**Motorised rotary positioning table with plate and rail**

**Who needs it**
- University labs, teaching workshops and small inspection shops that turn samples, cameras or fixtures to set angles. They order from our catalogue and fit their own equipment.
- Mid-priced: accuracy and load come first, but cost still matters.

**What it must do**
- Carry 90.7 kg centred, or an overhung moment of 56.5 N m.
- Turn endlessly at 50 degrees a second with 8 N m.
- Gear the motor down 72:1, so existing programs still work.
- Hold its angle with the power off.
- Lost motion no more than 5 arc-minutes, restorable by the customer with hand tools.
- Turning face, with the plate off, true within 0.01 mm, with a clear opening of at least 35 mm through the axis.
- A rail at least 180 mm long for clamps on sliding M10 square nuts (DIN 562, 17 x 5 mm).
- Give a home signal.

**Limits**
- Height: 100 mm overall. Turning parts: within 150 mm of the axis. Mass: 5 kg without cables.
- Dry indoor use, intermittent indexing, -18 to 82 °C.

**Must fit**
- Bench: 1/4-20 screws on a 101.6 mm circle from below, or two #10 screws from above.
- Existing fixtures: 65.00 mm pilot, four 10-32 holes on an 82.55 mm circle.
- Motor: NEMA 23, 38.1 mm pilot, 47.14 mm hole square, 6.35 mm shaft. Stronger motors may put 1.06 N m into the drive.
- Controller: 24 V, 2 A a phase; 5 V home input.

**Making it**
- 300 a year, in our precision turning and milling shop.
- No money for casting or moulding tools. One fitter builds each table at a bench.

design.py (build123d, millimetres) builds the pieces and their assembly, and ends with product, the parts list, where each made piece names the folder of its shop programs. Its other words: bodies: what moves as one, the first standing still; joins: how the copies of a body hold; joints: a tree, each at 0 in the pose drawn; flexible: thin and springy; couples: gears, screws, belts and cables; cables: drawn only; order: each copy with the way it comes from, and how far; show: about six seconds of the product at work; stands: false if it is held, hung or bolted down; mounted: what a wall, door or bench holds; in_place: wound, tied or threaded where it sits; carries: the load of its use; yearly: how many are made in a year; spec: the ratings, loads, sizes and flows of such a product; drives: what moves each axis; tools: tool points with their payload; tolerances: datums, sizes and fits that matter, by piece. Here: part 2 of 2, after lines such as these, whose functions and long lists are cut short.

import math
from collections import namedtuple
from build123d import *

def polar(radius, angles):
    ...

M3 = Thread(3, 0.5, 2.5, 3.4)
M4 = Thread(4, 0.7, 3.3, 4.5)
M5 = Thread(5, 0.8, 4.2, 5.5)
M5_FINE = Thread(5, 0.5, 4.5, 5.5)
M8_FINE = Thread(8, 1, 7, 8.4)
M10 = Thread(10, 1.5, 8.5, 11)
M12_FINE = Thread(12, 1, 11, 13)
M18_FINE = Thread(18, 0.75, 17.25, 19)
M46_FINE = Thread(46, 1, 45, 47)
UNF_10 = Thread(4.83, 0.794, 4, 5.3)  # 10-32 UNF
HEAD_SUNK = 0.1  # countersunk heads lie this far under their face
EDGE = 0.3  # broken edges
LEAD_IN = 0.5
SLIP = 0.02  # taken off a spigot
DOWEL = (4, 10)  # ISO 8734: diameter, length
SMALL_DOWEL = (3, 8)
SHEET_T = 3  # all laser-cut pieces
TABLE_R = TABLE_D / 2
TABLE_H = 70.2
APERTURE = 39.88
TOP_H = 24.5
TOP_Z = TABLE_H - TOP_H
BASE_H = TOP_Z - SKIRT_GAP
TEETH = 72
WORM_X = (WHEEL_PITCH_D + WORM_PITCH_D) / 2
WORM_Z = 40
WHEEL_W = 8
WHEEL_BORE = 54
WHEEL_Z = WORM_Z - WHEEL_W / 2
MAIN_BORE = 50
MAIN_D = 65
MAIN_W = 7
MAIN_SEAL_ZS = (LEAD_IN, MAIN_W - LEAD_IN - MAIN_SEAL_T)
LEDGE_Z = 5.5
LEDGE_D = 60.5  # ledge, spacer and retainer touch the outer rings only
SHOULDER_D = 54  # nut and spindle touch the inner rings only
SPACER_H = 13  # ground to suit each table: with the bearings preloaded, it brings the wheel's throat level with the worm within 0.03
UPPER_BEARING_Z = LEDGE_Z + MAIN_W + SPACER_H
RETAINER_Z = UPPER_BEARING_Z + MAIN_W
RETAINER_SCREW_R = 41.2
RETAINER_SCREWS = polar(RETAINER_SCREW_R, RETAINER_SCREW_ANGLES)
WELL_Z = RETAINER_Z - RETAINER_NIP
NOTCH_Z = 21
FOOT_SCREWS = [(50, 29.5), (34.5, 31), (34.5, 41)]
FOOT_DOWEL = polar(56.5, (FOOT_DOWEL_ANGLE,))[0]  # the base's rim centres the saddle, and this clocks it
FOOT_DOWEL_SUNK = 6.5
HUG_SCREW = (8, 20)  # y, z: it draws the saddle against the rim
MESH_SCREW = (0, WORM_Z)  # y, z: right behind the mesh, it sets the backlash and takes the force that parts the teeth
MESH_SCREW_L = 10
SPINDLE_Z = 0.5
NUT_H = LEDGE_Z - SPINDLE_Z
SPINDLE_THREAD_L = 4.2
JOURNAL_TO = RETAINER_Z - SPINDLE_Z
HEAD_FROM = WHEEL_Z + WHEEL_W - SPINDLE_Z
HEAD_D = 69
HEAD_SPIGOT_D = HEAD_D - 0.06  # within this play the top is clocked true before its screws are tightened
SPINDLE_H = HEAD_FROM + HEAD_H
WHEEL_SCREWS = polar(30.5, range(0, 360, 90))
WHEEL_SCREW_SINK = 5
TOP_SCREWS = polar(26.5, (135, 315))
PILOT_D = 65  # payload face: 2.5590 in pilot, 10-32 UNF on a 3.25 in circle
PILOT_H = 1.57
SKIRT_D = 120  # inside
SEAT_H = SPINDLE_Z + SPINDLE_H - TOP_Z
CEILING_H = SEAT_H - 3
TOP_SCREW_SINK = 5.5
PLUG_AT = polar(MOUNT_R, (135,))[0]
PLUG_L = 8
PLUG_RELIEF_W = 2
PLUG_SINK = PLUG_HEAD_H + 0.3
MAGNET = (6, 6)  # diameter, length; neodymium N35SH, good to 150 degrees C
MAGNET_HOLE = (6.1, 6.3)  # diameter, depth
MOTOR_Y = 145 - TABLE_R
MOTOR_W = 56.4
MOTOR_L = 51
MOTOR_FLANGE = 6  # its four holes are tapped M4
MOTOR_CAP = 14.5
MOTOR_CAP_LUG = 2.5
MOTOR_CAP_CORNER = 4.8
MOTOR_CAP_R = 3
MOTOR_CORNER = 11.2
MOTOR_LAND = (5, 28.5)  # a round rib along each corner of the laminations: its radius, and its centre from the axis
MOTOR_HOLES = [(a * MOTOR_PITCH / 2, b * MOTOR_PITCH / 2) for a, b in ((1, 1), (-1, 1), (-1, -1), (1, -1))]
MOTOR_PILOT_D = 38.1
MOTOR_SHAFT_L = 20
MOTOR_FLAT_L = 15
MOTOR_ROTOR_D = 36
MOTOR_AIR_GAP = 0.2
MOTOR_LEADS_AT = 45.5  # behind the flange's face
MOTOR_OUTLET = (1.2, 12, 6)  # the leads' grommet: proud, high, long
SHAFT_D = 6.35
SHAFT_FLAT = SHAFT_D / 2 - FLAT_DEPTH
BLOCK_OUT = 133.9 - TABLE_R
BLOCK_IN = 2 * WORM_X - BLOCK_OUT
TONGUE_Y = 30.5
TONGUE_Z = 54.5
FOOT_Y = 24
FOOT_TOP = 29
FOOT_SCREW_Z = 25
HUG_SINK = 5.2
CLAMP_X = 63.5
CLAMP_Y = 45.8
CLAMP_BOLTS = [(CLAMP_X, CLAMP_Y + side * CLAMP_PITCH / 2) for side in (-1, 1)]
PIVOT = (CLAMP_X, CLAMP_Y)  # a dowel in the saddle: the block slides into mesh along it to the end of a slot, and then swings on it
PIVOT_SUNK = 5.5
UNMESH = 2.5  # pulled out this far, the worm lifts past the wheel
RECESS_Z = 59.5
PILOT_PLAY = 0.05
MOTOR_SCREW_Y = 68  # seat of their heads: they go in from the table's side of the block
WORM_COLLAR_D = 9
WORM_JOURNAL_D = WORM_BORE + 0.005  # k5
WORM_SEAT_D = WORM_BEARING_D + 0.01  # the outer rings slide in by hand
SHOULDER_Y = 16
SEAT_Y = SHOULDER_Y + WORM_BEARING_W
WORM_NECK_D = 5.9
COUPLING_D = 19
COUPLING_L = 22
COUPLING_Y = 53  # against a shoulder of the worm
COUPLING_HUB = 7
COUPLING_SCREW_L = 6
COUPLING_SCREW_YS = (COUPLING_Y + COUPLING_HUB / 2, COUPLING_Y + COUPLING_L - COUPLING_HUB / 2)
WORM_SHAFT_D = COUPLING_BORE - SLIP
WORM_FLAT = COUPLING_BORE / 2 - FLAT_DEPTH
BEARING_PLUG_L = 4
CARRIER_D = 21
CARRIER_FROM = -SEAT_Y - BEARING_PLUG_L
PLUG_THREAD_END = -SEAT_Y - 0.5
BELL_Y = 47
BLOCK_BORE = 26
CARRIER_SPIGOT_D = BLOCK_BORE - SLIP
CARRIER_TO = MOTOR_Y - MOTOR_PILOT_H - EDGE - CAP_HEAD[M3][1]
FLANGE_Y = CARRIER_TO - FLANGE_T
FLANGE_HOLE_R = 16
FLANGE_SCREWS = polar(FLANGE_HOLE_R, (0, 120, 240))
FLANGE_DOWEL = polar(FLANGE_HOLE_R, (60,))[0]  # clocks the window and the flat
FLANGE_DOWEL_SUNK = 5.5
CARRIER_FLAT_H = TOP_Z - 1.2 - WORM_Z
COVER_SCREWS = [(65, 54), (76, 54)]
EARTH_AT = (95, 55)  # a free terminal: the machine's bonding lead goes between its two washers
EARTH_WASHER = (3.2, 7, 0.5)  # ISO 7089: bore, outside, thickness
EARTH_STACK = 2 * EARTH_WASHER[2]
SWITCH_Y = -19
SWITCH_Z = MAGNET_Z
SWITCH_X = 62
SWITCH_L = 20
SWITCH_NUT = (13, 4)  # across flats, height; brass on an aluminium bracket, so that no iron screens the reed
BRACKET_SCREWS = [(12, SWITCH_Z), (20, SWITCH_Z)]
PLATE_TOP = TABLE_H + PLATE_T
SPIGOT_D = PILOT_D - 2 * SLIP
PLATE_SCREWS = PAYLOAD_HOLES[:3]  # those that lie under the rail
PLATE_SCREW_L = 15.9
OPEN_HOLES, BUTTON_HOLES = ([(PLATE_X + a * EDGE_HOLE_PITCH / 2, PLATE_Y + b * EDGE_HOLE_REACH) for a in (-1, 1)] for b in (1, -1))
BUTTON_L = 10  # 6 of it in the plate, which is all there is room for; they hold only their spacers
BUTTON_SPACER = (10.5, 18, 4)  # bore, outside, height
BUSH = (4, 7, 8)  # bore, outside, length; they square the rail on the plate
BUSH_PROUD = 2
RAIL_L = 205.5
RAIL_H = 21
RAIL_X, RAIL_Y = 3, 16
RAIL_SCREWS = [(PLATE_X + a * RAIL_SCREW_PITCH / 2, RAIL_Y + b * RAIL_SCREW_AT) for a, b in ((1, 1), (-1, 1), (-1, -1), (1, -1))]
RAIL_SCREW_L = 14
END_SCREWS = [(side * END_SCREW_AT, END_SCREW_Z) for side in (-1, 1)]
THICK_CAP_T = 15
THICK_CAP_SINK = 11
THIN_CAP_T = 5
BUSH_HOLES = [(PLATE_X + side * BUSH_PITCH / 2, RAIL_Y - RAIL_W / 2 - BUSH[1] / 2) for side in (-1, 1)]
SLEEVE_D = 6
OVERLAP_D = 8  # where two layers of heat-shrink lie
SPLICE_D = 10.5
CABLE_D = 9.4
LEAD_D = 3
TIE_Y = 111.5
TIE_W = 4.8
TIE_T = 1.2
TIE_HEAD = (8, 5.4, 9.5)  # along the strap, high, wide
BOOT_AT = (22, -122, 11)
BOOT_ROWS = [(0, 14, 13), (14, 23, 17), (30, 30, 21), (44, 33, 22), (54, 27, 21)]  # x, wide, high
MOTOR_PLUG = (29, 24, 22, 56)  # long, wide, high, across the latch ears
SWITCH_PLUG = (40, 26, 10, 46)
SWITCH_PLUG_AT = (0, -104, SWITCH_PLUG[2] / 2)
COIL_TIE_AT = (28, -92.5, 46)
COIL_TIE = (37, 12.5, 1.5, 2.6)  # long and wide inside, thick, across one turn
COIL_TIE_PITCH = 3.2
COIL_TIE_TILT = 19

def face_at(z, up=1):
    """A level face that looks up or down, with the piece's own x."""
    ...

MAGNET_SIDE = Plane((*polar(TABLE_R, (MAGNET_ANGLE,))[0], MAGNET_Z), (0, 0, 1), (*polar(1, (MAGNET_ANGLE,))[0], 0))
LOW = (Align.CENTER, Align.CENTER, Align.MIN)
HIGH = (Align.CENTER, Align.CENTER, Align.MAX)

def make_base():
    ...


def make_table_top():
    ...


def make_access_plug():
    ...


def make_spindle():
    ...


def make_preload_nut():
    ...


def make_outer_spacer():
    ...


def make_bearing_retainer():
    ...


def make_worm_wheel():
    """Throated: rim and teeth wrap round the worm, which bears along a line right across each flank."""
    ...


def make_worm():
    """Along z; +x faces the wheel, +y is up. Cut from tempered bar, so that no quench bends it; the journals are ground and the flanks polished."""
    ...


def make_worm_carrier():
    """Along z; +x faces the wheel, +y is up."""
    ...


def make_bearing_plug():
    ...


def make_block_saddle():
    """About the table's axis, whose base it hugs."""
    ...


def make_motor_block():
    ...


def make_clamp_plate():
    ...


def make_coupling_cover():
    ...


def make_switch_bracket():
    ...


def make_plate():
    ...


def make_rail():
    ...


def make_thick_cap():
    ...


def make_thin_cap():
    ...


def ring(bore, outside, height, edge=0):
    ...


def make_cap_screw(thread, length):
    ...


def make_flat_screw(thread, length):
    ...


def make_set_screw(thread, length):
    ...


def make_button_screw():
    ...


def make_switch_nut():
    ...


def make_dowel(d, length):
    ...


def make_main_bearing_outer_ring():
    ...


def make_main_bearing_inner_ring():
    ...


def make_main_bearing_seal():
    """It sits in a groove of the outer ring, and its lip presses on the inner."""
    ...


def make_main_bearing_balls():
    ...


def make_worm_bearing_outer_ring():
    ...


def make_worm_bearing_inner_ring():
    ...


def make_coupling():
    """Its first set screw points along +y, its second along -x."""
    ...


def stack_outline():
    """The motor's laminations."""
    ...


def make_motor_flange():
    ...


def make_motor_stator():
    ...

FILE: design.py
def make_motor_rear_cap():
    with BuildPart() as cap:
        with BuildSketch(face_at(-MOTOR_L)) as outline:
            Rectangle(MOTOR_W, MOTOR_W)
            chamfer(outline.vertices(), MOTOR_CAP_CORNER)
            fillet(outline.vertices(), MOTOR_CAP_R)
        extrude(amount=MOTOR_CAP + MOTOR_CAP_LUG)
        fillet(cap.edges().group_by(Axis.Z)[0], 0.8)
        with BuildSketch(face_at(MOTOR_CAP - MOTOR_L)):  # its corners reach over the laminations
            add(stack_outline())
            Rectangle(MOTOR_W - 2 * MOTOR_CORNER + 4, MOTOR_W)
            Rectangle(MOTOR_W, MOTOR_W - 2 * MOTOR_CORNER + 4)
        extrude(amount=MOTOR_CAP_LUG, mode=Mode.SUBTRACT)
        Hole(SHAFT_D / 2 + 0.05, MOTOR_L - MOTOR_FLANGE)
    return cap.part


def make_motor_rotor():
    with BuildPart() as rotor:
        with Locations((0, 0, MOTOR_SHAFT_L)):
            Cylinder(SHAFT_D / 2, MOTOR_SHAFT_L + MOTOR_L - MOTOR_FLANGE - 1, align=HIGH)
        chamfer(rotor.edges().group_by(Axis.Z)[-1], EDGE)
        with Locations((0, 0, -MOTOR_FLANGE - MOTOR_AIR_GAP)):
            Cylinder(MOTOR_ROTOR_D / 2, MOTOR_L - MOTOR_FLANGE - MOTOR_CAP - 2 * MOTOR_AIR_GAP, align=HIGH)
        with Locations((SHAFT_FLAT, 0, MOTOR_SHAFT_L)):
            Box(SHAFT_D, SHAFT_D, MOTOR_FLAT_L, align=(Align.MIN, Align.CENTER, Align.MAX), mode=Mode.SUBTRACT)
    return rotor.part


def make_motor_leads():
    """They leave the rear cap's side and turn forward into their sleeve."""
    bend = SLEEVE_D / 2
    with BuildPart() as leads:
        with BuildSketch(face_at(bend - MOTOR_LEADS_AT)):
            with Locations((-MOTOR_W / 2 - bend, 0)):
                Circle(bend * 0.6)
        revolve(axis=Axis((-MOTOR_W / 2, 0, bend - MOTOR_LEADS_AT), (0, -1, 0)), revolution_arc=90)
    return leads.part


def make_motor_grommet():
    with BuildPart() as grommet:
        with Locations((-MOTOR_W / 2, 0, -MOTOR_LEADS_AT)):
            Box(*MOTOR_OUTLET, align=(Align.MAX, Align.CENTER, Align.CENTER))
        fillet(grommet.edges().filter_by(Axis.X), MOTOR_OUTLET[0])
        add(make_motor_leads(), mode=Mode.SUBTRACT)
    return grommet.part


def make_motor_tie():
    """Taut over the ribs of the laminations and round the sleeved leads, with its head on the upper right corner."""
    flat, half, crest = MOTOR_W / 2 - MOTOR_CORNER, MOTOR_W / 2, sum(MOTOR_LAND)
    with BuildPart() as tie:
        with BuildSketch() as loop:
            Rectangle(MOTOR_W, MOTOR_W)
            chamfer(loop.vertices(), MOTOR_CORNER)
            foot, side = (flat + half) / math.sqrt(2), MOTOR_CORNER / math.sqrt(2)
            with PolarLocations(0, 4, 45):
                Polygon((foot - TIE_T, 0), (foot, -side), (crest, -TIE_T), (crest, TIE_T), (foot, side), align=None)
            Polygon((-half, flat), (-half - SLEEVE_D, SLEEVE_D / 3), (-half - SLEEVE_D, -SLEEVE_D / 3), (-half, -flat), align=None)
            bundle = loop.face()
            offset(amount=TIE_T)
            add(bundle, mode=Mode.SUBTRACT)
        extrude(amount=TIE_W / 2, both=True)
        with Locations(Location((*polar(crest, (45,))[0], 0), (0, 0, -45))):
            Box(*TIE_HEAD, align=(Align.CENTER, Align.MIN, Align.CENTER))
            with Locations((0, TIE_HEAD[1])):
                Box(2 * TIE_T, 2 * TIE_T, TIE_W + 0.6, mode=Mode.SUBTRACT)
    return tie.part


def make_plug_boot():
    with BuildPart() as boot:
        for x, wide, high in BOOT_ROWS:
            with BuildSketch(Plane.YZ.offset(x)):
                Ellipse(wide / 2, high / 2)
        loft()
    return boot.part


def make_plug(sizes, columns, rows):
    """A nylon housing along +x, with a latch ear on each side and a chamber for each pin."""
    long, wide, high, ears = sizes
    with BuildPart() as plug:
        Box(long, wide, high, align=(Align.MIN, Align.CENTER, Align.CENTER))
        fillet(plug.edges().filter_by(Axis.X), 1.5)
        with BuildSketch():
            Polygon((0, -wide * 0.7), (long / 3, -ears / 2), (long, -wide / 2), (long, wide / 2), (long / 3, ears / 2), (0, wide * 0.7), align=None)
        extrude(amount=high / 4, both=True)
        with Locations(Plane.YZ.offset(long)), GridLocations(wide / (columns + 0.5), high / (rows + 0.5), columns, rows):
            Hole(2.5, long / 2)
    return plug.part


def make_coil_tie():
    """Two turns round the coil's three strands and the thin lead, and the twisted ends."""
    long, wide, thick, across = COIL_TIE
    with BuildPart() as tie:
        with BuildSketch(*(Plane.YZ.offset(side * COIL_TIE_PITCH / 2) for side in (-1, 1))):
            SlotOverall(long + 2 * thick, wide + 2 * thick)
            SlotOverall(long, wide, mode=Mode.SUBTRACT)
        extrude(amount=across / 2, both=True)
        with BuildSketch(face_at(wide / 2)):
            Polygon((3, -7), (18, 1), (19, 0), (3, -11), (-3, -24), (-18, -22), (-32, -24), (-32, -18), (-18, -20), (-6, -19), (-3, -9), align=None)
        extrude(amount=thick)
    return tie.part


def make_reed_switch():
    with BuildPart() as switch:
        Cylinder(M8_FINE.d / 2, SWITCH_L, align=LOW)
        chamfer(switch.edges().filter_by(GeomType.CIRCLE), LEAD_IN)
    return switch.part


def make_magnet():
    with BuildPart() as magnet:
        Cylinder(MAGNET[0] / 2, MAGNET[1], align=LOW)
        chamfer(magnet.edges().filter_by(GeomType.CIRCLE), 0.15)
    return magnet.part


def on_worm(y):
    """On the worm's axis: z toward the motor, x toward the wheel."""
    return Plane((WORM_X, y, WORM_Z), (-1, 0, 0), (0, 1, 0)).location


def on_motor(y=MOTOR_Y):
    """On the worm's axis: z toward the worm, y up."""
    return Location((WORM_X, y, WORM_Z), (90, 0, 0))


def on_side(x, y=0, z=0):
    """z points out of the block's outer side, y up."""
    return Plane((x, y, z), (0, 1, 0), (1, 0, 0)).location


def on_rail_end(end):
    """z points out of the rail's left (-1) or right (1) end, y up."""
    return Plane((RAIL_X + end * RAIL_L / 2, RAIL_Y, PLATE_TOP), (0, end, 0), (end, 0, 0)).location


if __name__ == "__main__":
    main_outer, main_inner, main_balls = make_main_bearing_outer_ring(), make_main_bearing_inner_ring(), make_main_bearing_balls()
    worm_outer, worm_inner = make_worm_bearing_outer_ring(), make_worm_bearing_inner_ring()
    m3_short, m3_long = make_cap_screw(M3, 8), make_cap_screw(M3, 16)
    m4_short, m4_middle, m4_long, motor_screw = (make_cap_screw(M4, length) for length in (10, 12, 16, 20))
    main_seal, dowel = make_main_bearing_seal(), make_dowel(*DOWEL)
    m5_screw, coupling_screw = make_cap_screw(M5, 12), make_set_screw(M4, COUPLING_SCREW_L)
    rail_screw, plate_screw = make_flat_screw(M4, RAIL_SCREW_L), make_flat_screw(UNF_10, PLATE_SCREW_L)
    button_screw, button_spacer, stop_bush, switch_nut = make_button_screw(), ring(*BUTTON_SPACER), ring(*BUSH, EDGE), make_switch_nut()
    sheet_face = BLOCK_OUT + SHEET_T
    assembly = Compound(children=[
        Location() * make_base(),  # Base-1
        *[Pos(Z=z) * main_outer for z in (LEDGE_Z, UPPER_BEARING_Z)],  # Main bearing outer ring
        *[Pos(Z=z) * main_balls for z in (LEDGE_Z, UPPER_BEARING_Z)],  # Main bearing balls
        *[Pos(Z=z) * main_inner for z in (LEDGE_Z, UPPER_BEARING_Z)],  # Main bearing inner ring
        *[Pos(Z=z + up) * main_seal for z in (LEDGE_Z, UPPER_BEARING_Z) for up in MAIN_SEAL_ZS],  # Main bearing seal
        Pos(Z=LEDGE_Z + MAIN_W) * make_outer_spacer(),  # Outer spacer-1
        Pos(Z=RETAINER_Z) * make_bearing_retainer(),  # Bearing retainer-1
        *[Pos(x, y, RETAINER_Z + SHEET_T) * m3_short for x, y in RETAINER_SCREWS],  # Retainer screw
        Pos(Z=SPINDLE_Z) * make_spindle(),  # Spindle-1
        Pos(Z=SPINDLE_Z) * make_preload_nut(),  # Preload nut-1
        Pos(Z=WHEEL_Z) * make_worm_wheel(),  # Worm wheel-1
        *[Pos(x, y, SPINDLE_Z + SPINDLE_H - WHEEL_SCREW_SINK) * m3_long for x, y in WHEEL_SCREWS],  # Wheel screw
        Pos(Z=TOP_Z) * make_table_top(),  # Table top-1
        *[Pos(x, y, TABLE_H - PILOT_H - TOP_SCREW_SINK) * m5_screw for x, y in TOP_SCREWS],  # Top screw
        Pos(*PLUG_AT, TABLE_H - PLUG_SINK) * make_access_plug(),  # Access plug-1
        MAGNET_SIDE.offset(-MAGNET_HOLE[1]).location * make_magnet(),  # Home magnet-1
        Pos(*FOOT_DOWEL, NOTCH_Z - FOOT_DOWEL_SUNK) * dowel,  # Saddle dowel-1
        Location() * make_block_saddle(),  # Block saddle-1
        *[Pos(x, y, FOOT_SCREW_Z) * m4_short for x, y in FOOT_SCREWS],  # Saddle screw
        on_side(BLOCK_OUT - HUG_SINK, *HUG_SCREW) * m5_screw,  # Saddle side screw-1
        Pos(*PIVOT, TONGUE_Z - PIVOT_SUNK) * dowel,  # Pivot dowel-1
        Location() * make_motor_block(),  # Motor block-1
        Pos(CLAMP_X, CLAMP_Y, RECESS_Z) * make_clamp_plate(),  # Clamp plate-1
        *[Pos(x, y, RECESS_Z + SHEET_T) * m4_long for x, y in CLAMP_BOLTS],  # Clamp bolt
        on_side(WORM_X + CARRIER_D / 2 + MESH_SCREW_L, *MESH_SCREW) * make_set_screw(M5_FINE, MESH_SCREW_L),  # Mesh set screw-1
        on_worm(0) * make_worm_carrier(),  # Worm carrier-1
        on_worm(FLANGE_Y - FLANGE_DOWEL_SUNK) * Pos(FLANGE_DOWEL) * make_dowel(*SMALL_DOWEL),  # Carrier dowel-1
        *[on_worm(CARRIER_TO) * Pos(a, b) * m3_short for a, b in FLANGE_SCREWS],  # Carrier screw
        on_worm(0) * make_worm(),  # Worm-1
        *[on_worm(y) * worm_outer for y in (-SEAT_Y, SHOULDER_Y)],  # Worm bearing outer ring
        *[on_worm(y) * worm_inner for y in (-SEAT_Y, SHOULDER_Y)],  # Worm bearing inner ring
        on_worm(CARRIER_FROM) * make_bearing_plug(),  # Bearing plug-1
        on_worm(COUPLING_Y) * make_coupling(),  # Coupling-1
        Pos(WORM_X, COUPLING_SCREW_YS[0], WORM_Z + WORM_FLAT + COUPLING_SCREW_L) * coupling_screw,  # Coupling set screw-1
        on_side(WORM_X + SHAFT_FLAT + COUPLING_SCREW_L, COUPLING_SCREW_YS[1], WORM_Z) * coupling_screw,  # Coupling set screw-2
        on_motor() * make_motor_flange(),  # Motor flange-1
        on_motor() * make_motor_stator(),  # Motor stator-1
        on_motor() * make_motor_rear_cap(),  # Motor rear cap-1
        on_motor() * make_motor_rotor(),  # Motor rotor-1
        on_motor() * make_motor_leads(),  # Motor leads-1
        on_motor() * make_motor_grommet(),  # Motor grommet-1
        *[on_motor(MOTOR_SCREW_Y) * Pos(a, b) * motor_screw for a, b in MOTOR_HOLES],  # Motor screw
        on_side(BLOCK_OUT) * make_coupling_cover(),  # Coupling cover-1
        *[on_side(sheet_face, y, z) * m3_short for y, z in COVER_SCREWS],  # Cover screw
        *[on_side(sheet_face + k * EARTH_WASHER[2], *EARTH_AT) * ring(*EARTH_WASHER) for k in range(2)],  # Earth washer
        on_side(sheet_face + EARTH_STACK, *EARTH_AT) * make_cap_screw(M3, EARTH_STACK + SHEET_T),  # Earth screw-1
        on_side(BLOCK_OUT, 0, SWITCH_Z) * make_switch_bracket(),  # Switch bracket-1
        *[on_side(sheet_face, y, z) * m3_short for y, z in BRACKET_SCREWS],  # Bracket screw
        on_side(SWITCH_X, SWITCH_Y, SWITCH_Z) * make_reed_switch(),  # Home switch-1
        *[on_side(x, SWITCH_Y, SWITCH_Z) * switch_nut for x in (BLOCK_OUT - SWITCH_NUT[1], sheet_face)],  # Switch nut
        Pos(Z=TABLE_H) * make_plate(),  # Plate-1
        *[Pos(x, y, PLATE_TOP - HEAD_SUNK) * plate_screw for x, y in PLATE_SCREWS],  # Plate screw
        *[Pos(x, y, PLATE_TOP + BUSH_PROUD - BUSH[2]) * stop_bush for x, y in BUSH_HOLES],  # Stop bush
        *[Pos(x, y, PLATE_TOP) * button_spacer for x, y in BUTTON_HOLES],  # Button spacer
        *[Pos(x, y, PLATE_TOP + BUTTON_SPACER[2]) * button_screw for x, y in BUTTON_HOLES],  # Button screw
        Pos(RAIL_X, RAIL_Y, PLATE_TOP) * make_rail(),  # Rail-1
        *[Location((x, y, TABLE_H + HEAD_SUNK), (180, 0, 0)) * rail_screw for x, y in RAIL_SCREWS],  # Rail screw
        on_rail_end(-1) * make_thick_cap(),  # Thick cap-1
        *[on_rail_end(-1) * Pos(a, b, THICK_CAP_T - THICK_CAP_SINK) * m4_middle for a, b in END_SCREWS],  # Thick cap screw
        on_rail_end(1) * make_thin_cap(),  # Thin cap-1
        *[on_rail_end(1) * Pos(a, b, THIN_CAP_T - HEAD_SUNK) * rail_screw for a, b in END_SCREWS],  # Thin cap screw
        on_motor(TIE_Y) * make_motor_tie(),  # Motor tie-1
        Location(COIL_TIE_AT, (COIL_TIE_TILT, 0, 0)) * make_coil_tie(),  # Coil tie-1
        Pos(BOOT_AT) * make_plug_boot(),  # Plug boot-1
        Pos(BOOT_AT) * Pos(BOOT_ROWS[-1][0]) * make_plug(MOTOR_PLUG, 3, 2),  # Motor plug-1
        Location(SWITCH_PLUG_AT, (0, 0, 180)) * make_plug(SWITCH_PLUG, 2, 1),  # Switch plug-1
    ])


def copies(name, count):
    return [f"{name}-{k + 1}" for k in range(count)]


def made(name, material, finish, *threads):
    return {"folder": name.lower().replace(" ", "_"), "material": material, "finish": finish, "threads": list(threads)}


def thread_of(thread, start, end, male=False):
    return {"male": male, "d": thread.d, "pitch": thread.pitch, "from": list(start), "to": list(end)}


def cable(d, finish, points, first, last):
    """A fixed cable through these points, which starts and ends in the given directions."""
    steps = [Vector(b) - Vector(a) for a, b in zip(points, points[1:])]
    ways = [first, *(a.normalized() * b.length + b.normalized() * a.length for a, b in zip(steps, steps[1:])), last]
    return {"d": d, "finish": finish, "through": [["frame", list(p), list(Vector(way).normalized())] for p, way in zip(points, ways)]}


def put(names, way=(0, 0, 1), travel=40):
    return {"put": [names] if isinstance(names, str) else names, "from": list(way), "travel": travel}


def drawing(datums, *features):
    return {"general": "ISO 2768-mK", "datums": [list(point) for point in datums], "features": list(features)}


def fit(at, size, **more):
    return {"at": list(at), "size": size, **more}


def place(at, within):
    return {"at": list(at), "place": within}


def main_bearing(k):
    return [f"Main bearing {part}-{k}" for part in ("outer ring", "balls", "inner ring")] + [f"Main bearing seal-{2 * k - side}" for side in (1, 0)]


def worm_bearing(k):
    return [f"Worm bearing {part} ring-{k}" for part in ("outer", "inner")]


UP, DOWN, RIGHT, LEFT, BACK, FRONT = (0, 0, 1), (0, 0, -1), (1, 0, 0), (-1, 0, 0), (0, 1, 0), (0, -1, 0)
ALUMINIUM, FREE_STEEL, SHEET_STEEL = "aluminium 6061-T6", "free-cutting steel 11SMnPb30", "mild steel S235"
SHEET_ALUMINIUM, WORM_STEEL = "aluminium 5052-H32", "alloy steel 42CrMo4"
BLACK, BLACK_STEEL = "#1c1c1e anodised aluminium", "blackened steel"
MOTOR = "NEMA stepper motor 23, 56 x 51, flange tapped M4, D shaft 6.35 x 20, 0.9 N m, 2 A"
MAIN_BEARING = "sealed thin section bearing 6810-2RS, 50 x 65 x 7, radial, 6.1 kN"
WORM_BEARING = "sealed angular contact bearing 706A, 6 x 17 x 6, 30 degrees, axial limit 1.0 kN"
MOTOR_PARTS = ["Motor flange-1", "Motor stator-1", "Motor rear cap-1", "Motor rotor-1", "Motor leads-1", "Motor grommet-1"]
SLEEVE_X = WORM_X - MOTOR_W / 2 - SLEEVE_D / 2
SLEEVE_RUN = [(SLEEVE_X, MOTOR_Y + MOTOR_LEADS_AT - SLEEVE_D / 2, WORM_Z), (SLEEVE_X, 113, WORM_Z), (6, 100, WORM_Z), (-7, 95, WORM_Z), (-21, 101, WORM_Z),
              (-37, 110, WORM_Z)]
OVERLAP_RUN = [SLEEVE_RUN[-1], (-61, 117, WORM_Z), (-84, 122, WORM_Z)]
SPLICE_RUN = [OVERLAP_RUN[-1], (-99, 121.5, WORM_Z), (-118, 117, WORM_Z), (-139.5, 112, WORM_Z)]
OVERLAP_IN, SPLICE_IN, SPLICE_OUT = (-1, 0.45, 0), (-1, 0.1, 0), (-1, -0.25, 0)
COIL_RUN = [
    SPLICE_RUN[-1], (-170, 99, 34), (-196, 79, 24), (-216, 51, 14), (-214, 26, 8), (-193, 9, 9), (-161, 4, 15), (-134, -7, 31), (-118, -34, 46),
    (-94, -56, 51), (-62, -68, 51), (-29, -77, 51), (5, -82, 50), (38, -81, 48), (56, -74, 39), (59, -72, 24), (52, -73, 11), (32, -77, 6), (-2, -75, 6),
    (-33, -61, 6), (-59, -40, 6), (-84, -17, 6), (-115, -2, 7), (-142, -6, 14), (-153, -23, 25), (-148, -44, 35), (-123, -64, 41), (-92, -78, 43),
    (-59, -87, 43), (-25, -92, 44), (9, -94, 45), (43, -90, 47), (66, -77, 48), (75, -65, 36), (72, -58, 21), (59, -58, 8), (33, -66, 6), (0, -69, 14),
    (-33, -61, 18), (-61, -41, 17), (-89, -22, 14), (-121, -15, 10), (-147, -28, 7), (-155, -51, 7), (-143, -77, 11), (-115, -95, 17), (-83, -104, 25),
    (-50, -108, 32), (-16, -108, 37), (18, -106, 41), (50, -99, 45), (79, -81, 49), (93, -61, 42), (90, -46, 28), (75, -40, 15), (54, -46, 9),
    (30, -62, 17), (-2, -69, 26), (-34, -60, 30), (-62, -40, 33), (-91, -23, 35), (-116, -26, 33), (-129, -42, 27), (-128, -62, 19), (-106, -80, 12),
    (-75, -94, 13), (-43, -106, 16), (-11, -117, 17), BOOT_AT]
LEAD_RUN = [(SWITCH_X + SWITCH_L, SWITCH_Y, SWITCH_Z), (92, -29, 60), (86, -42, 59), (72, -52, 58), (56, -62, 56), (41, -73, 53), (28, -76.5, 51.5),
            (14, -75, 46), (8, -80, 35), (12, -91, 23), (12, -101, 11), SWITCH_PLUG_AT]  # through the coil's tie, which keeps a pull off the switch

product = {
    "name": "Motorised rotary table, 72:1 worm drive, with plate and rail",
    "yearly": 300,
    "pieces": {
        **{name: made(name, *rest) for name, *rest in [
            ("Base", ALUMINIUM, BLACK),
            ("Table top", ALUMINIUM, BLACK, thread_of(M12_FINE, (*PLUG_AT, TOP_H - PLUG_SINK), (*PLUG_AT, CEILING_H))),
            ("Access plug", "brass C360", "brass", thread_of(M12_FINE, (0, 0, -PLUG_RELIEF_W), (0, 0, -PLUG_L), True)),
            ("Spindle", FREE_STEEL, "steel", thread_of(M46_FINE, (0, 0, 0), (0, 0, SPINDLE_THREAD_L), True)),
            ("Preload nut", FREE_STEEL, BLACK_STEEL, thread_of(M46_FINE, (0, 0, 0), (0, 0, NUT_H))),
            ("Outer spacer", FREE_STEEL, "ground steel"),
            ("Bearing retainer", SHEET_STEEL, BLACK_STEEL),
            ("Worm wheel", "phosphor bronze", "bronze"),
            ("Worm", WORM_STEEL, "polished steel"),
            ("Worm carrier", FREE_STEEL, BLACK_STEEL, thread_of(M18_FINE, (0, 0, CARRIER_FROM), (0, 0, PLUG_THREAD_END))),
            ("Bearing plug", FREE_STEEL, BLACK_STEEL, thread_of(M18_FINE, (0, 0, 0), (0, 0, BEARING_PLUG_L), True)),
            ("Block saddle", ALUMINIUM, BLACK),
            ("Motor block", ALUMINIUM, BLACK),
            ("Clamp plate", SHEET_STEEL, BLACK_STEEL),
            ("Coupling cover", SHEET_STEEL, BLACK_STEEL),
            ("Switch bracket", SHEET_ALUMINIUM, BLACK),
            ("Plate", ALUMINIUM, BLACK),
            ("Rail", "aluminium 6063-T6", "#352e3b anodised aluminium"),
            ("Thick cap", ALUMINIUM, "#2c2c2e anodised aluminium"),
            ("Thin cap", ALUMINIUM, "#2c2c2e anodised aluminium")]},
        **{name: {"bought": size, "finish": BLACK_STEEL} for name, size in [
            ("Retainer screw", "ISO4762 M3x8"), ("Cover screw", "ISO4762 M3x8"), ("Bracket screw", "ISO4762 M3x8"), ("Wheel screw", "ISO4762 M3x16"),
            ("Carrier screw", "ISO4762 M3x8"), ("Earth screw", "ISO4762 M3x4"), ("Saddle screw", "ISO4762 M4x10"), ("Motor screw", "ISO4762 M4x20"),
            ("Thick cap screw", "ISO4762 M4x12"), ("Clamp bolt", "ISO4762 M4x16"), ("Top screw", "ISO4762 M5x12"), ("Saddle side screw", "ISO4762 M5x12"),
            ("Rail screw", "ISO10642 M4x14"), ("Thin cap screw", "ISO10642 M4x14"), ("Coupling set screw", "ISO4026 M4x6"), ("Earth washer", "ISO7089 M3")]},
        **{name: {"bought": f"hardened dowel pin {d} m6 x {length}, steel, ISO 8734", "material": "steel", "finish": "ground steel", "grams": grams}
           for name, (d, length), grams in [("Saddle dowel", DOWEL, 1), ("Pivot dowel", DOWEL, 1), ("Carrier dowel", SMALL_DOWEL, 0.4)]},
        "Mesh set screw": {"bought": "fine-pitch set screw M5 x 0.5 x 10, flat point, with a nylon locking patch", "material": "alloy steel", "finish": BLACK_STEEL,
                           "grams": 1.3, "threads": [thread_of(M5_FINE, (0, 0, 0), (0, 0, -MESH_SCREW_L), True)]},
        "Plate screw": {"bought": "countersunk socket screw 10-32 UNF x 5/8", "material": "alloy steel", "finish": BLACK_STEEL, "grams": 2.7,
                        "threads": [thread_of(UNF_10, (0, 0, -3.2), (0, 0, -PLATE_SCREW_L), True)]},
        "Button screw": {"bought": "flanged button head socket screw M10 x 10", "material": "alloy steel", "finish": "#3a332e steel", "grams": 14,
                         "threads": [thread_of(M10, (0, 0, 0), (0, 0, -BUTTON_L), True)]},
        "Button spacer": {"bought": "spacer sleeve 10.5 x 18 x 4", "material": "steel", "finish": BLACK_STEEL, "grams": 5.3},
        "Stop bush": {"bought": "dowel bush 4 x 7 x 8", "material": "stainless steel 303", "finish": "stainless steel", "grams": 1.6},
        "Switch nut": {"bought": "thin panel nut M8x1, hexagon 13, 4 thick, brass", "material": "brass", "finish": "nickel", "grams": 3.3,
                       "threads": [thread_of(M8_FINE, (0, 0, 0), (0, 0, SWITCH_NUT[1]))]},
        "Home magnet": {"bought": "MAGNET 6x6"},
        "Home switch": {"bought": "reed switch, threaded barrel M8 x 1 x 20, normally open, 24 V 0.5 A", "material": "PA6-GF30", "finish": "black plastic", "grams": 2,
                        "threads": [thread_of(M8_FINE, (0, 0, 0), (0, 0, SWITCH_L), True)]},
        "Main bearing outer ring": {"bought": MAIN_BEARING, "material": "bearing steel", "finish": "ground steel", "grams": 23.6},
        "Main bearing inner ring": {"bought": MAIN_BEARING, "material": "bearing steel", "finish": "ground steel", "grams": 20.7},
        "Main bearing balls": {"bought": MAIN_BEARING, "material": "steel balls in a brass cage", "finish": "brass", "grams": 6.9},
        "Main bearing seal": {"bought": MAIN_BEARING, "material": "rubber NBR", "finish": "black rubber", "grams": 0.5},
        "Worm bearing outer ring": {"bought": WORM_BEARING, "material": "bearing steel", "finish": "ground steel", "grams": 4.2},
        "Worm bearing inner ring": {"bought": WORM_BEARING, "material": "bearing steel", "finish": "ground steel", "grams": 1.8},
        "Coupling": {"bought": "beam coupling 19 x 22, bores 5 and 6.35, relieved, 1.5 N m", "material": "aluminium 7075-T6", "finish": "aluminium", "grams": 13,
                     "threads": [thread_of(M4, (0, COUPLING_D / 2, COUPLING_HUB / 2), (0, WORM_FLAT, COUPLING_HUB / 2)),
                                 thread_of(M4, (-COUPLING_D / 2, 0, COUPLING_L - COUPLING_HUB / 2), (-SHAFT_FLAT, 0, COUPLING_L - COUPLING_HUB / 2))]},
        "Motor flange": {"bought": MOTOR, "material": "die-cast aluminium", "finish": "aluminium", "grams": 50,
                         "threads": [thread_of(M4, (a, b, 0), (a, b, -MOTOR_FLANGE)) for a, b in MOTOR_HOLES]},
        "Motor stator": {"bought": MOTOR, "material": "laminated steel", "finish": "#262628 paint", "grams": 325},
        "Motor rear cap": {"bought": MOTOR, "material": "die-cast aluminium", "finish": "#b5b0ab aluminium", "grams": 65},
        "Motor rotor": {"bought": MOTOR, "material": "steel", "finish": "ground steel", "grams": 180},
        "Motor leads": {"bought": MOTOR, "material": "copper wire in pvc", "finish": "#7d1f2a plastic", "grams": 0.4},
        "Motor grommet": {"bought": MOTOR, "material": "pa66", "finish": "#dedbd2 plastic", "grams": 0.1},
        "Motor tie": {"bought": "cable tie 4.8 x 250, nylon, 220 N", "material": "pa66", "finish": "black plastic", "grams": 1.8, "flexible": True},

        "Coil tie": {"bought": "twist tie, coated wire", "material": "PVC", "finish": "black plastic", "grams": 1, "flexible": True},
        "Plug boot": {"bought": "heat-shrink boot 30 x 54", "material": "polyolefin", "finish": "#333335 rubber", "grams": 6},
        "Motor plug": {"bought": "keyed nylon plug, 6 pins, 250 V 10 A", "material": "pa66", "finish": "#dedbc6 plastic", "grams": 12},
        "Switch plug": {"bought": "keyed nylon plug, 2 pins, 250 V 10 A", "material": "pa66", "finish": "#dedfd6 plastic", "grams": 7},
    },
    "bodies": {
        "frame": ["Base-1"],
        "table": ["Spindle-1", "Preload nut-1", "Worm wheel-1", "Table top-1", "Access plug-1", "Home magnet-1", "Plate-1", "Rail-1", "Thick cap-1", "Thin cap-1",
                  *copies("Main bearing inner ring", 2), *copies("Wheel screw", 4), *copies("Top screw", 2), *copies("Plate screw", 3), *copies("Stop bush", 2),
                  *copies("Button spacer", 2), *copies("Button screw", 2), *copies("Rail screw", 4), *copies("Thick cap screw", 2), *copies("Thin cap screw", 2)],
        "worm": ["Worm-1", "Coupling-1", "Motor rotor-1", *copies("Worm bearing inner ring", 2), *copies("Coupling set screw", 2)],
    },
    "joins": [
        ["Saddle dowel-1", "Base-1", "press"],
        ["Pivot dowel-1", "Block saddle-1", "press"],
        ["Carrier dowel-1", "Motor block-1", "press"],
        *[[name, "Worm-1", "press"] for name in copies("Worm bearing inner ring", 2)],
        *[[name, "Plate-1", "press"] for name in copies("Stop bush", 2)],
        ["Home magnet-1", "Table top-1", "glue"],
        ["Preload nut-1", "Spindle-1", "glue"],  # thread lock: these two are set, not tightened
        ["Bearing plug-1", "Worm carrier-1", "glue"],
        ["Motor tie-1", "Motor stator-1", "tie"],
        ["Plug boot-1", "Motor plug-1", "glue"],
    ],
    "joints": [
        {"name": "table", "type": "hinge", "on": "frame", "moves": "table", "at": [0, 0, WORM_Z], "axis": UP},
        {"name": "worm", "type": "hinge", "on": "frame", "moves": "worm", "at": [WORM_X, 0, WORM_Z], "axis": BACK},
    ],
    "couples": [{"follows": "worm", "drive": "table", "ratio": -TEETH, "between": ["Worm-1", "Worm wheel-1"]}],
    # The motor pulls 0.32 N m at 600 rpm and 0.63 N m at a crawl; times 72, at 35% efficiency. The worm locks itself
    "drives": [{"joint": "table", "by": ["Motor stator-1", "Motor rotor-1"], "rated": 8, "peak": 16, "speed": 50}],
    "tools": [{"on": "Rail-1", "at": [0, 0, PLATE_TOP + RAIL_H], "payload_kg": 90.7}],
    # Supply: the controller's 24 V chopper driver, 2 A a phase, reaches both motor windings through the motor plug, the grey
    # cable (6 x 1 mm2), the splice and the sleeved leads; the controller holds the fuse. Its stop button ramps the motor down
    # in 0.2 s and then cuts that supply, as a worm that locks itself must not stop a heavy payload dead.
    # Home: the controller's pulled-up 5 V input, 5 mA, reaches the reed switch through the switch plug and the thin two-core lead.
    # The first four runs are one motor cable, drawn in lengths of one diameter each
    "cables": [
        cable(SLEEVE_D, "#333335 rubber", SLEEVE_RUN, FRONT, OVERLAP_IN),
        cable(OVERLAP_D, "#333335 rubber", OVERLAP_RUN, OVERLAP_IN, SPLICE_IN),
        cable(SPLICE_D, "#333335 rubber", SPLICE_RUN, SPLICE_IN, SPLICE_OUT),
        cable(CABLE_D, "#858585 plastic", COIL_RUN, SPLICE_OUT, RIGHT),
        cable(LEAD_D, "black plastic", LEAD_RUN, RIGHT, LEFT),
    ],
    # Cap screws are class 12.9. Thread lock goes on the preload nut, the bearing plug, the retainer, wheel, top, saddle, carrier and motor screws and
    # the coupling's set screws. The retainer's screws take 1 N m, crosswise.
    # The wheel is clocked true within 0.01 before its screws are tightened, and its teeth are greased.
    # With the clamp bolts snug, the mesh screw is run in until the teeth touch at the wheel's tightest place, and let out by 30 degrees;
    # the block is swung back against it, and then the bolts take 4.5 N m.
    # Before the plate goes on, the payload face is skimmed by 0.1 at most as the top turns on its own bearings, to run within 0.006.
    "order": [
        {"put": ["Base-1"]}, put("Saddle dowel-1"),
        put(main_bearing(1)), put("Outer spacer-1"), put(main_bearing(2)), put("Bearing retainer-1"), put(copies("Retainer screw", 6)),
        {"group": "spindle", "steps": [{"put": ["Spindle-1"]}, put("Worm wheel-1", DOWN, 50), put(copies("Wheel screw", 4))]},
        put("@spindle", travel=60), put("Preload nut-1", DOWN),
        {"group": "saddle", "steps": [{"put": ["Block saddle-1"]}, put("Pivot dowel-1")]},
        put("@saddle"), put("Saddle side screw-1", RIGHT), put(copies("Saddle screw", 3), travel=50),
        {"group": "worm", "steps": [{"put": ["Worm-1"]}, put(worm_bearing(1), FRONT), put(worm_bearing(2), BACK, 50)]},
        {"group": "carrier", "steps": [{"put": ["Worm carrier-1"]}, put("@worm", FRONT, 90), put("Bearing plug-1", FRONT),
                                       put("Coupling-1", BACK), put("Coupling set screw-1")]},
        {"group": "drive", "steps": [
            {"put": ["Motor block-1"]}, put("Carrier dowel-1", BACK), put("@carrier", BACK, 115), put(copies("Carrier screw", 3), BACK),
            put(MOTOR_PARTS, BACK), put(copies("Motor screw", 4), FRONT, 65), put("Coupling set screw-2", RIGHT)]},
        {"put": ["@drive"], "path": [[UNMESH, 0, 0], [0, 0, 60]]},
        put("Clamp plate-1"), put(copies("Clamp bolt", 2)), put("Mesh set screw-1", RIGHT),
        {"group": "top", "steps": [{"put": ["Table top-1"]}, put("Home magnet-1", MAGNET_SIDE.z_dir)]},
        put("@top"), put(copies("Top screw", 2)), put("Access plug-1"),
        {"group": "plate", "steps": [{"put": ["Plate-1"]}, put(copies("Stop bush", 2))]},
        put("@plate"), put(copies("Plate screw", 3)), put(copies("Button spacer", 2)), put(copies("Button screw", 2)),
        {"group": "rail", "steps": [{"put": ["Rail-1"]}, put("Thick cap-1", LEFT), put(copies("Thick cap screw", 2), LEFT),
                                    put("Thin cap-1", RIGHT), put(copies("Thin cap screw", 2), RIGHT)]},
        put("@rail"), put(copies("Rail screw", 4), DOWN, 20),
        put("Coupling cover-1", RIGHT), put(copies("Cover screw", 2), RIGHT),
        put("Earth washer-1", RIGHT), put("Earth washer-2", RIGHT), put("Earth screw-1", RIGHT),
        {"group": "switch", "steps": [{"put": ["Home switch-1"]}, put("Switch nut-1", LEFT), put("Switch bracket-1", RIGHT), put("Switch nut-2", RIGHT)]},
        put("@switch", RIGHT), put(copies("Bracket screw", 2), RIGHT),
        {"put": ["Motor tie-1"], "in_place": "tied"},
        put("Motor plug-1", RIGHT), put("Plug boot-1", LEFT), put("Switch plug-1", LEFT),
        {"put": ["Coil tie-1"], "in_place": "tied"},
    ],
    "show": [{"move": {"table": angle}, "seconds": seconds, "steady": True} for angle, seconds in ((90, 1.9), (180, 1.9), (0, 3.7))],
    "carries": [{"on": ["Rail-1"], "newtons": 890}],
    "stands": False,
    "mounted": ["Base-1"],
    # The places keep the worm level with the wheel's throat, and the skirt clear of the base and the carrier
    "tolerances": {
        "Base": drawing([(-LEDGE_D / 2 - 1, 0, LEDGE_Z), (-MAIN_D / 2, 0, UPPER_BEARING_Z)],
                        fit((-MAIN_D / 2, 0, UPPER_BEARING_Z), "H7", ra=0.8), fit((0, -TABLE_R, WORM_Z), "h9", position=0.05),
                        place((-RETAINER_SCREW_R, 0, WELL_Z), 0.05), place((5 - TABLE_R, 5, BASE_H), 0.1), place((WORM_X, FOOT_Y, NOTCH_Z), 0.03)),
        "Outer spacer": drawing([(LEDGE_D / 2 + 1, 0, 0)], place((LEDGE_D / 2 + 1, 0, SPACER_H), 0.01)),
        "Spindle": drawing([(0, SHOULDER_D / 2 - 1, JOURNAL_TO), (0, MAIN_BORE / 2, UPPER_BEARING_Z)],
                           fit((0, MAIN_BORE / 2, UPPER_BEARING_Z), "js6", ra=0.8), fit((0, (WHEEL_BORE - SLIP) / 2, HEAD_FROM - 2), "h6", position=0.02),
                           fit((0, HEAD_SPIGOT_D / 2, SPINDLE_H - 2), "h7", position=0.03),
                           place((0, HEAD_D / 2 - 1.5, HEAD_FROM), 0.03), place((0, APERTURE / 2 + 3, SPINDLE_H), 0.05)),
        "Worm wheel": drawing([(0, WHEEL_BORE / 2 + 6, WHEEL_W), (0, WHEEL_BORE / 2, WHEEL_W / 2)], fit((0, WHEEL_BORE / 2, WHEEL_W / 2), "H6")),
        "Table top": drawing([(0, HEAD_D / 2 - 5, SEAT_H), (0, HEAD_D / 2, SEAT_H - 1)],
                             fit((0, HEAD_D / 2, SEAT_H - 1), "H7"), fit((0, PILOT_D / 2, TOP_H - 1), "H7"), fit((0, -TABLE_R, SEAT_H), "h9", position=0.1),
                             place((0, SKIRT_D / 2 + 1, 0), 0.05)),
        "Plate": drawing([(SPIGOT_D, 0, 0), (0, SPIGOT_D / 2, -EDGE)], fit((0, SPIGOT_D / 2, -EDGE), "h7")),
        "Block saddle": drawing([(WORM_X, FOOT_Y + 2, NOTCH_Z)], place((BLOCK_OUT - 2, CLAMP_Y, TONGUE_Z), 0.03), place((WORM_X, FOOT_Y + 2, FOOT_TOP), 0.1)),
        "Motor block": drawing([(BLOCK_OUT - 2, TONGUE_Y + 2, TONGUE_Z), (BLOCK_IN + 2, MOTOR_Y, WORM_Z)],
                               fit((WORM_X, FLANGE_Y - 5, WORM_Z - BLOCK_BORE / 2), "H7", position=0.05),
                               fit((WORM_X, MOTOR_Y - 1, WORM_Z - (MOTOR_PILOT_D + PILOT_PLAY) / 2), "H8", position=0.05),
                               place((WORM_X, FLANGE_Y, WORM_Z - FLANGE_HOLE_R), 0.1)),
        "Worm carrier": drawing([(0, -FLANGE_HOLE_R, FLANGE_Y), (0, -CARRIER_SPIGOT_D / 2, FLANGE_Y - 5)],
                                fit((0, -CARRIER_SPIGOT_D / 2, FLANGE_Y - 5), "h6"),
                                *(fit((-WORM_SEAT_D / 2, 0, side * (SHOULDER_Y + 3)), "H6", position=0.03, ra=0.8) for side in (-1, 1)),
                                place((0.5 - WORM_SEAT_D / 2, 0, SEAT_Y), 0.1), place((0, CARRIER_FLAT_H, BELL_Y - 10), 0.1)),
        "Worm": drawing([(0, WORM_COLLAR_D / 2 - 0.5, SHOULDER_Y), (0, WORM_JOURNAL_D / 2, SHOULDER_Y + 3)],
                        *(fit((0, WORM_JOURNAL_D / 2, side * (SHOULDER_Y + 3)), "js5", position=0.01, ra=0.4) for side in (-1, 1)),
                        fit((0, -WORM_SHAFT_D / 2, COUPLING_SCREW_YS[0]), "h7"), place((0, -WORM_NECK_D / 2 + 0.2, COUPLING_Y), 0.1)),
    },
    "spec": {
        "grams": 4900,
        "volts": 24,
        "celsius": [-18, 82],
        "loads": [{"on": "Rail-1", "newtons": 890, "at": [63.5, 0, PLATE_TOP + RAIL_H]}, {"joint": "worm", "newton_metres": 1.06}],
        "mates": [["Base-1", "PCD 101.6"], ["Table top-1", "PCD 82.55"], ["Motor block-1", "NEMA 23"]],
    },
}
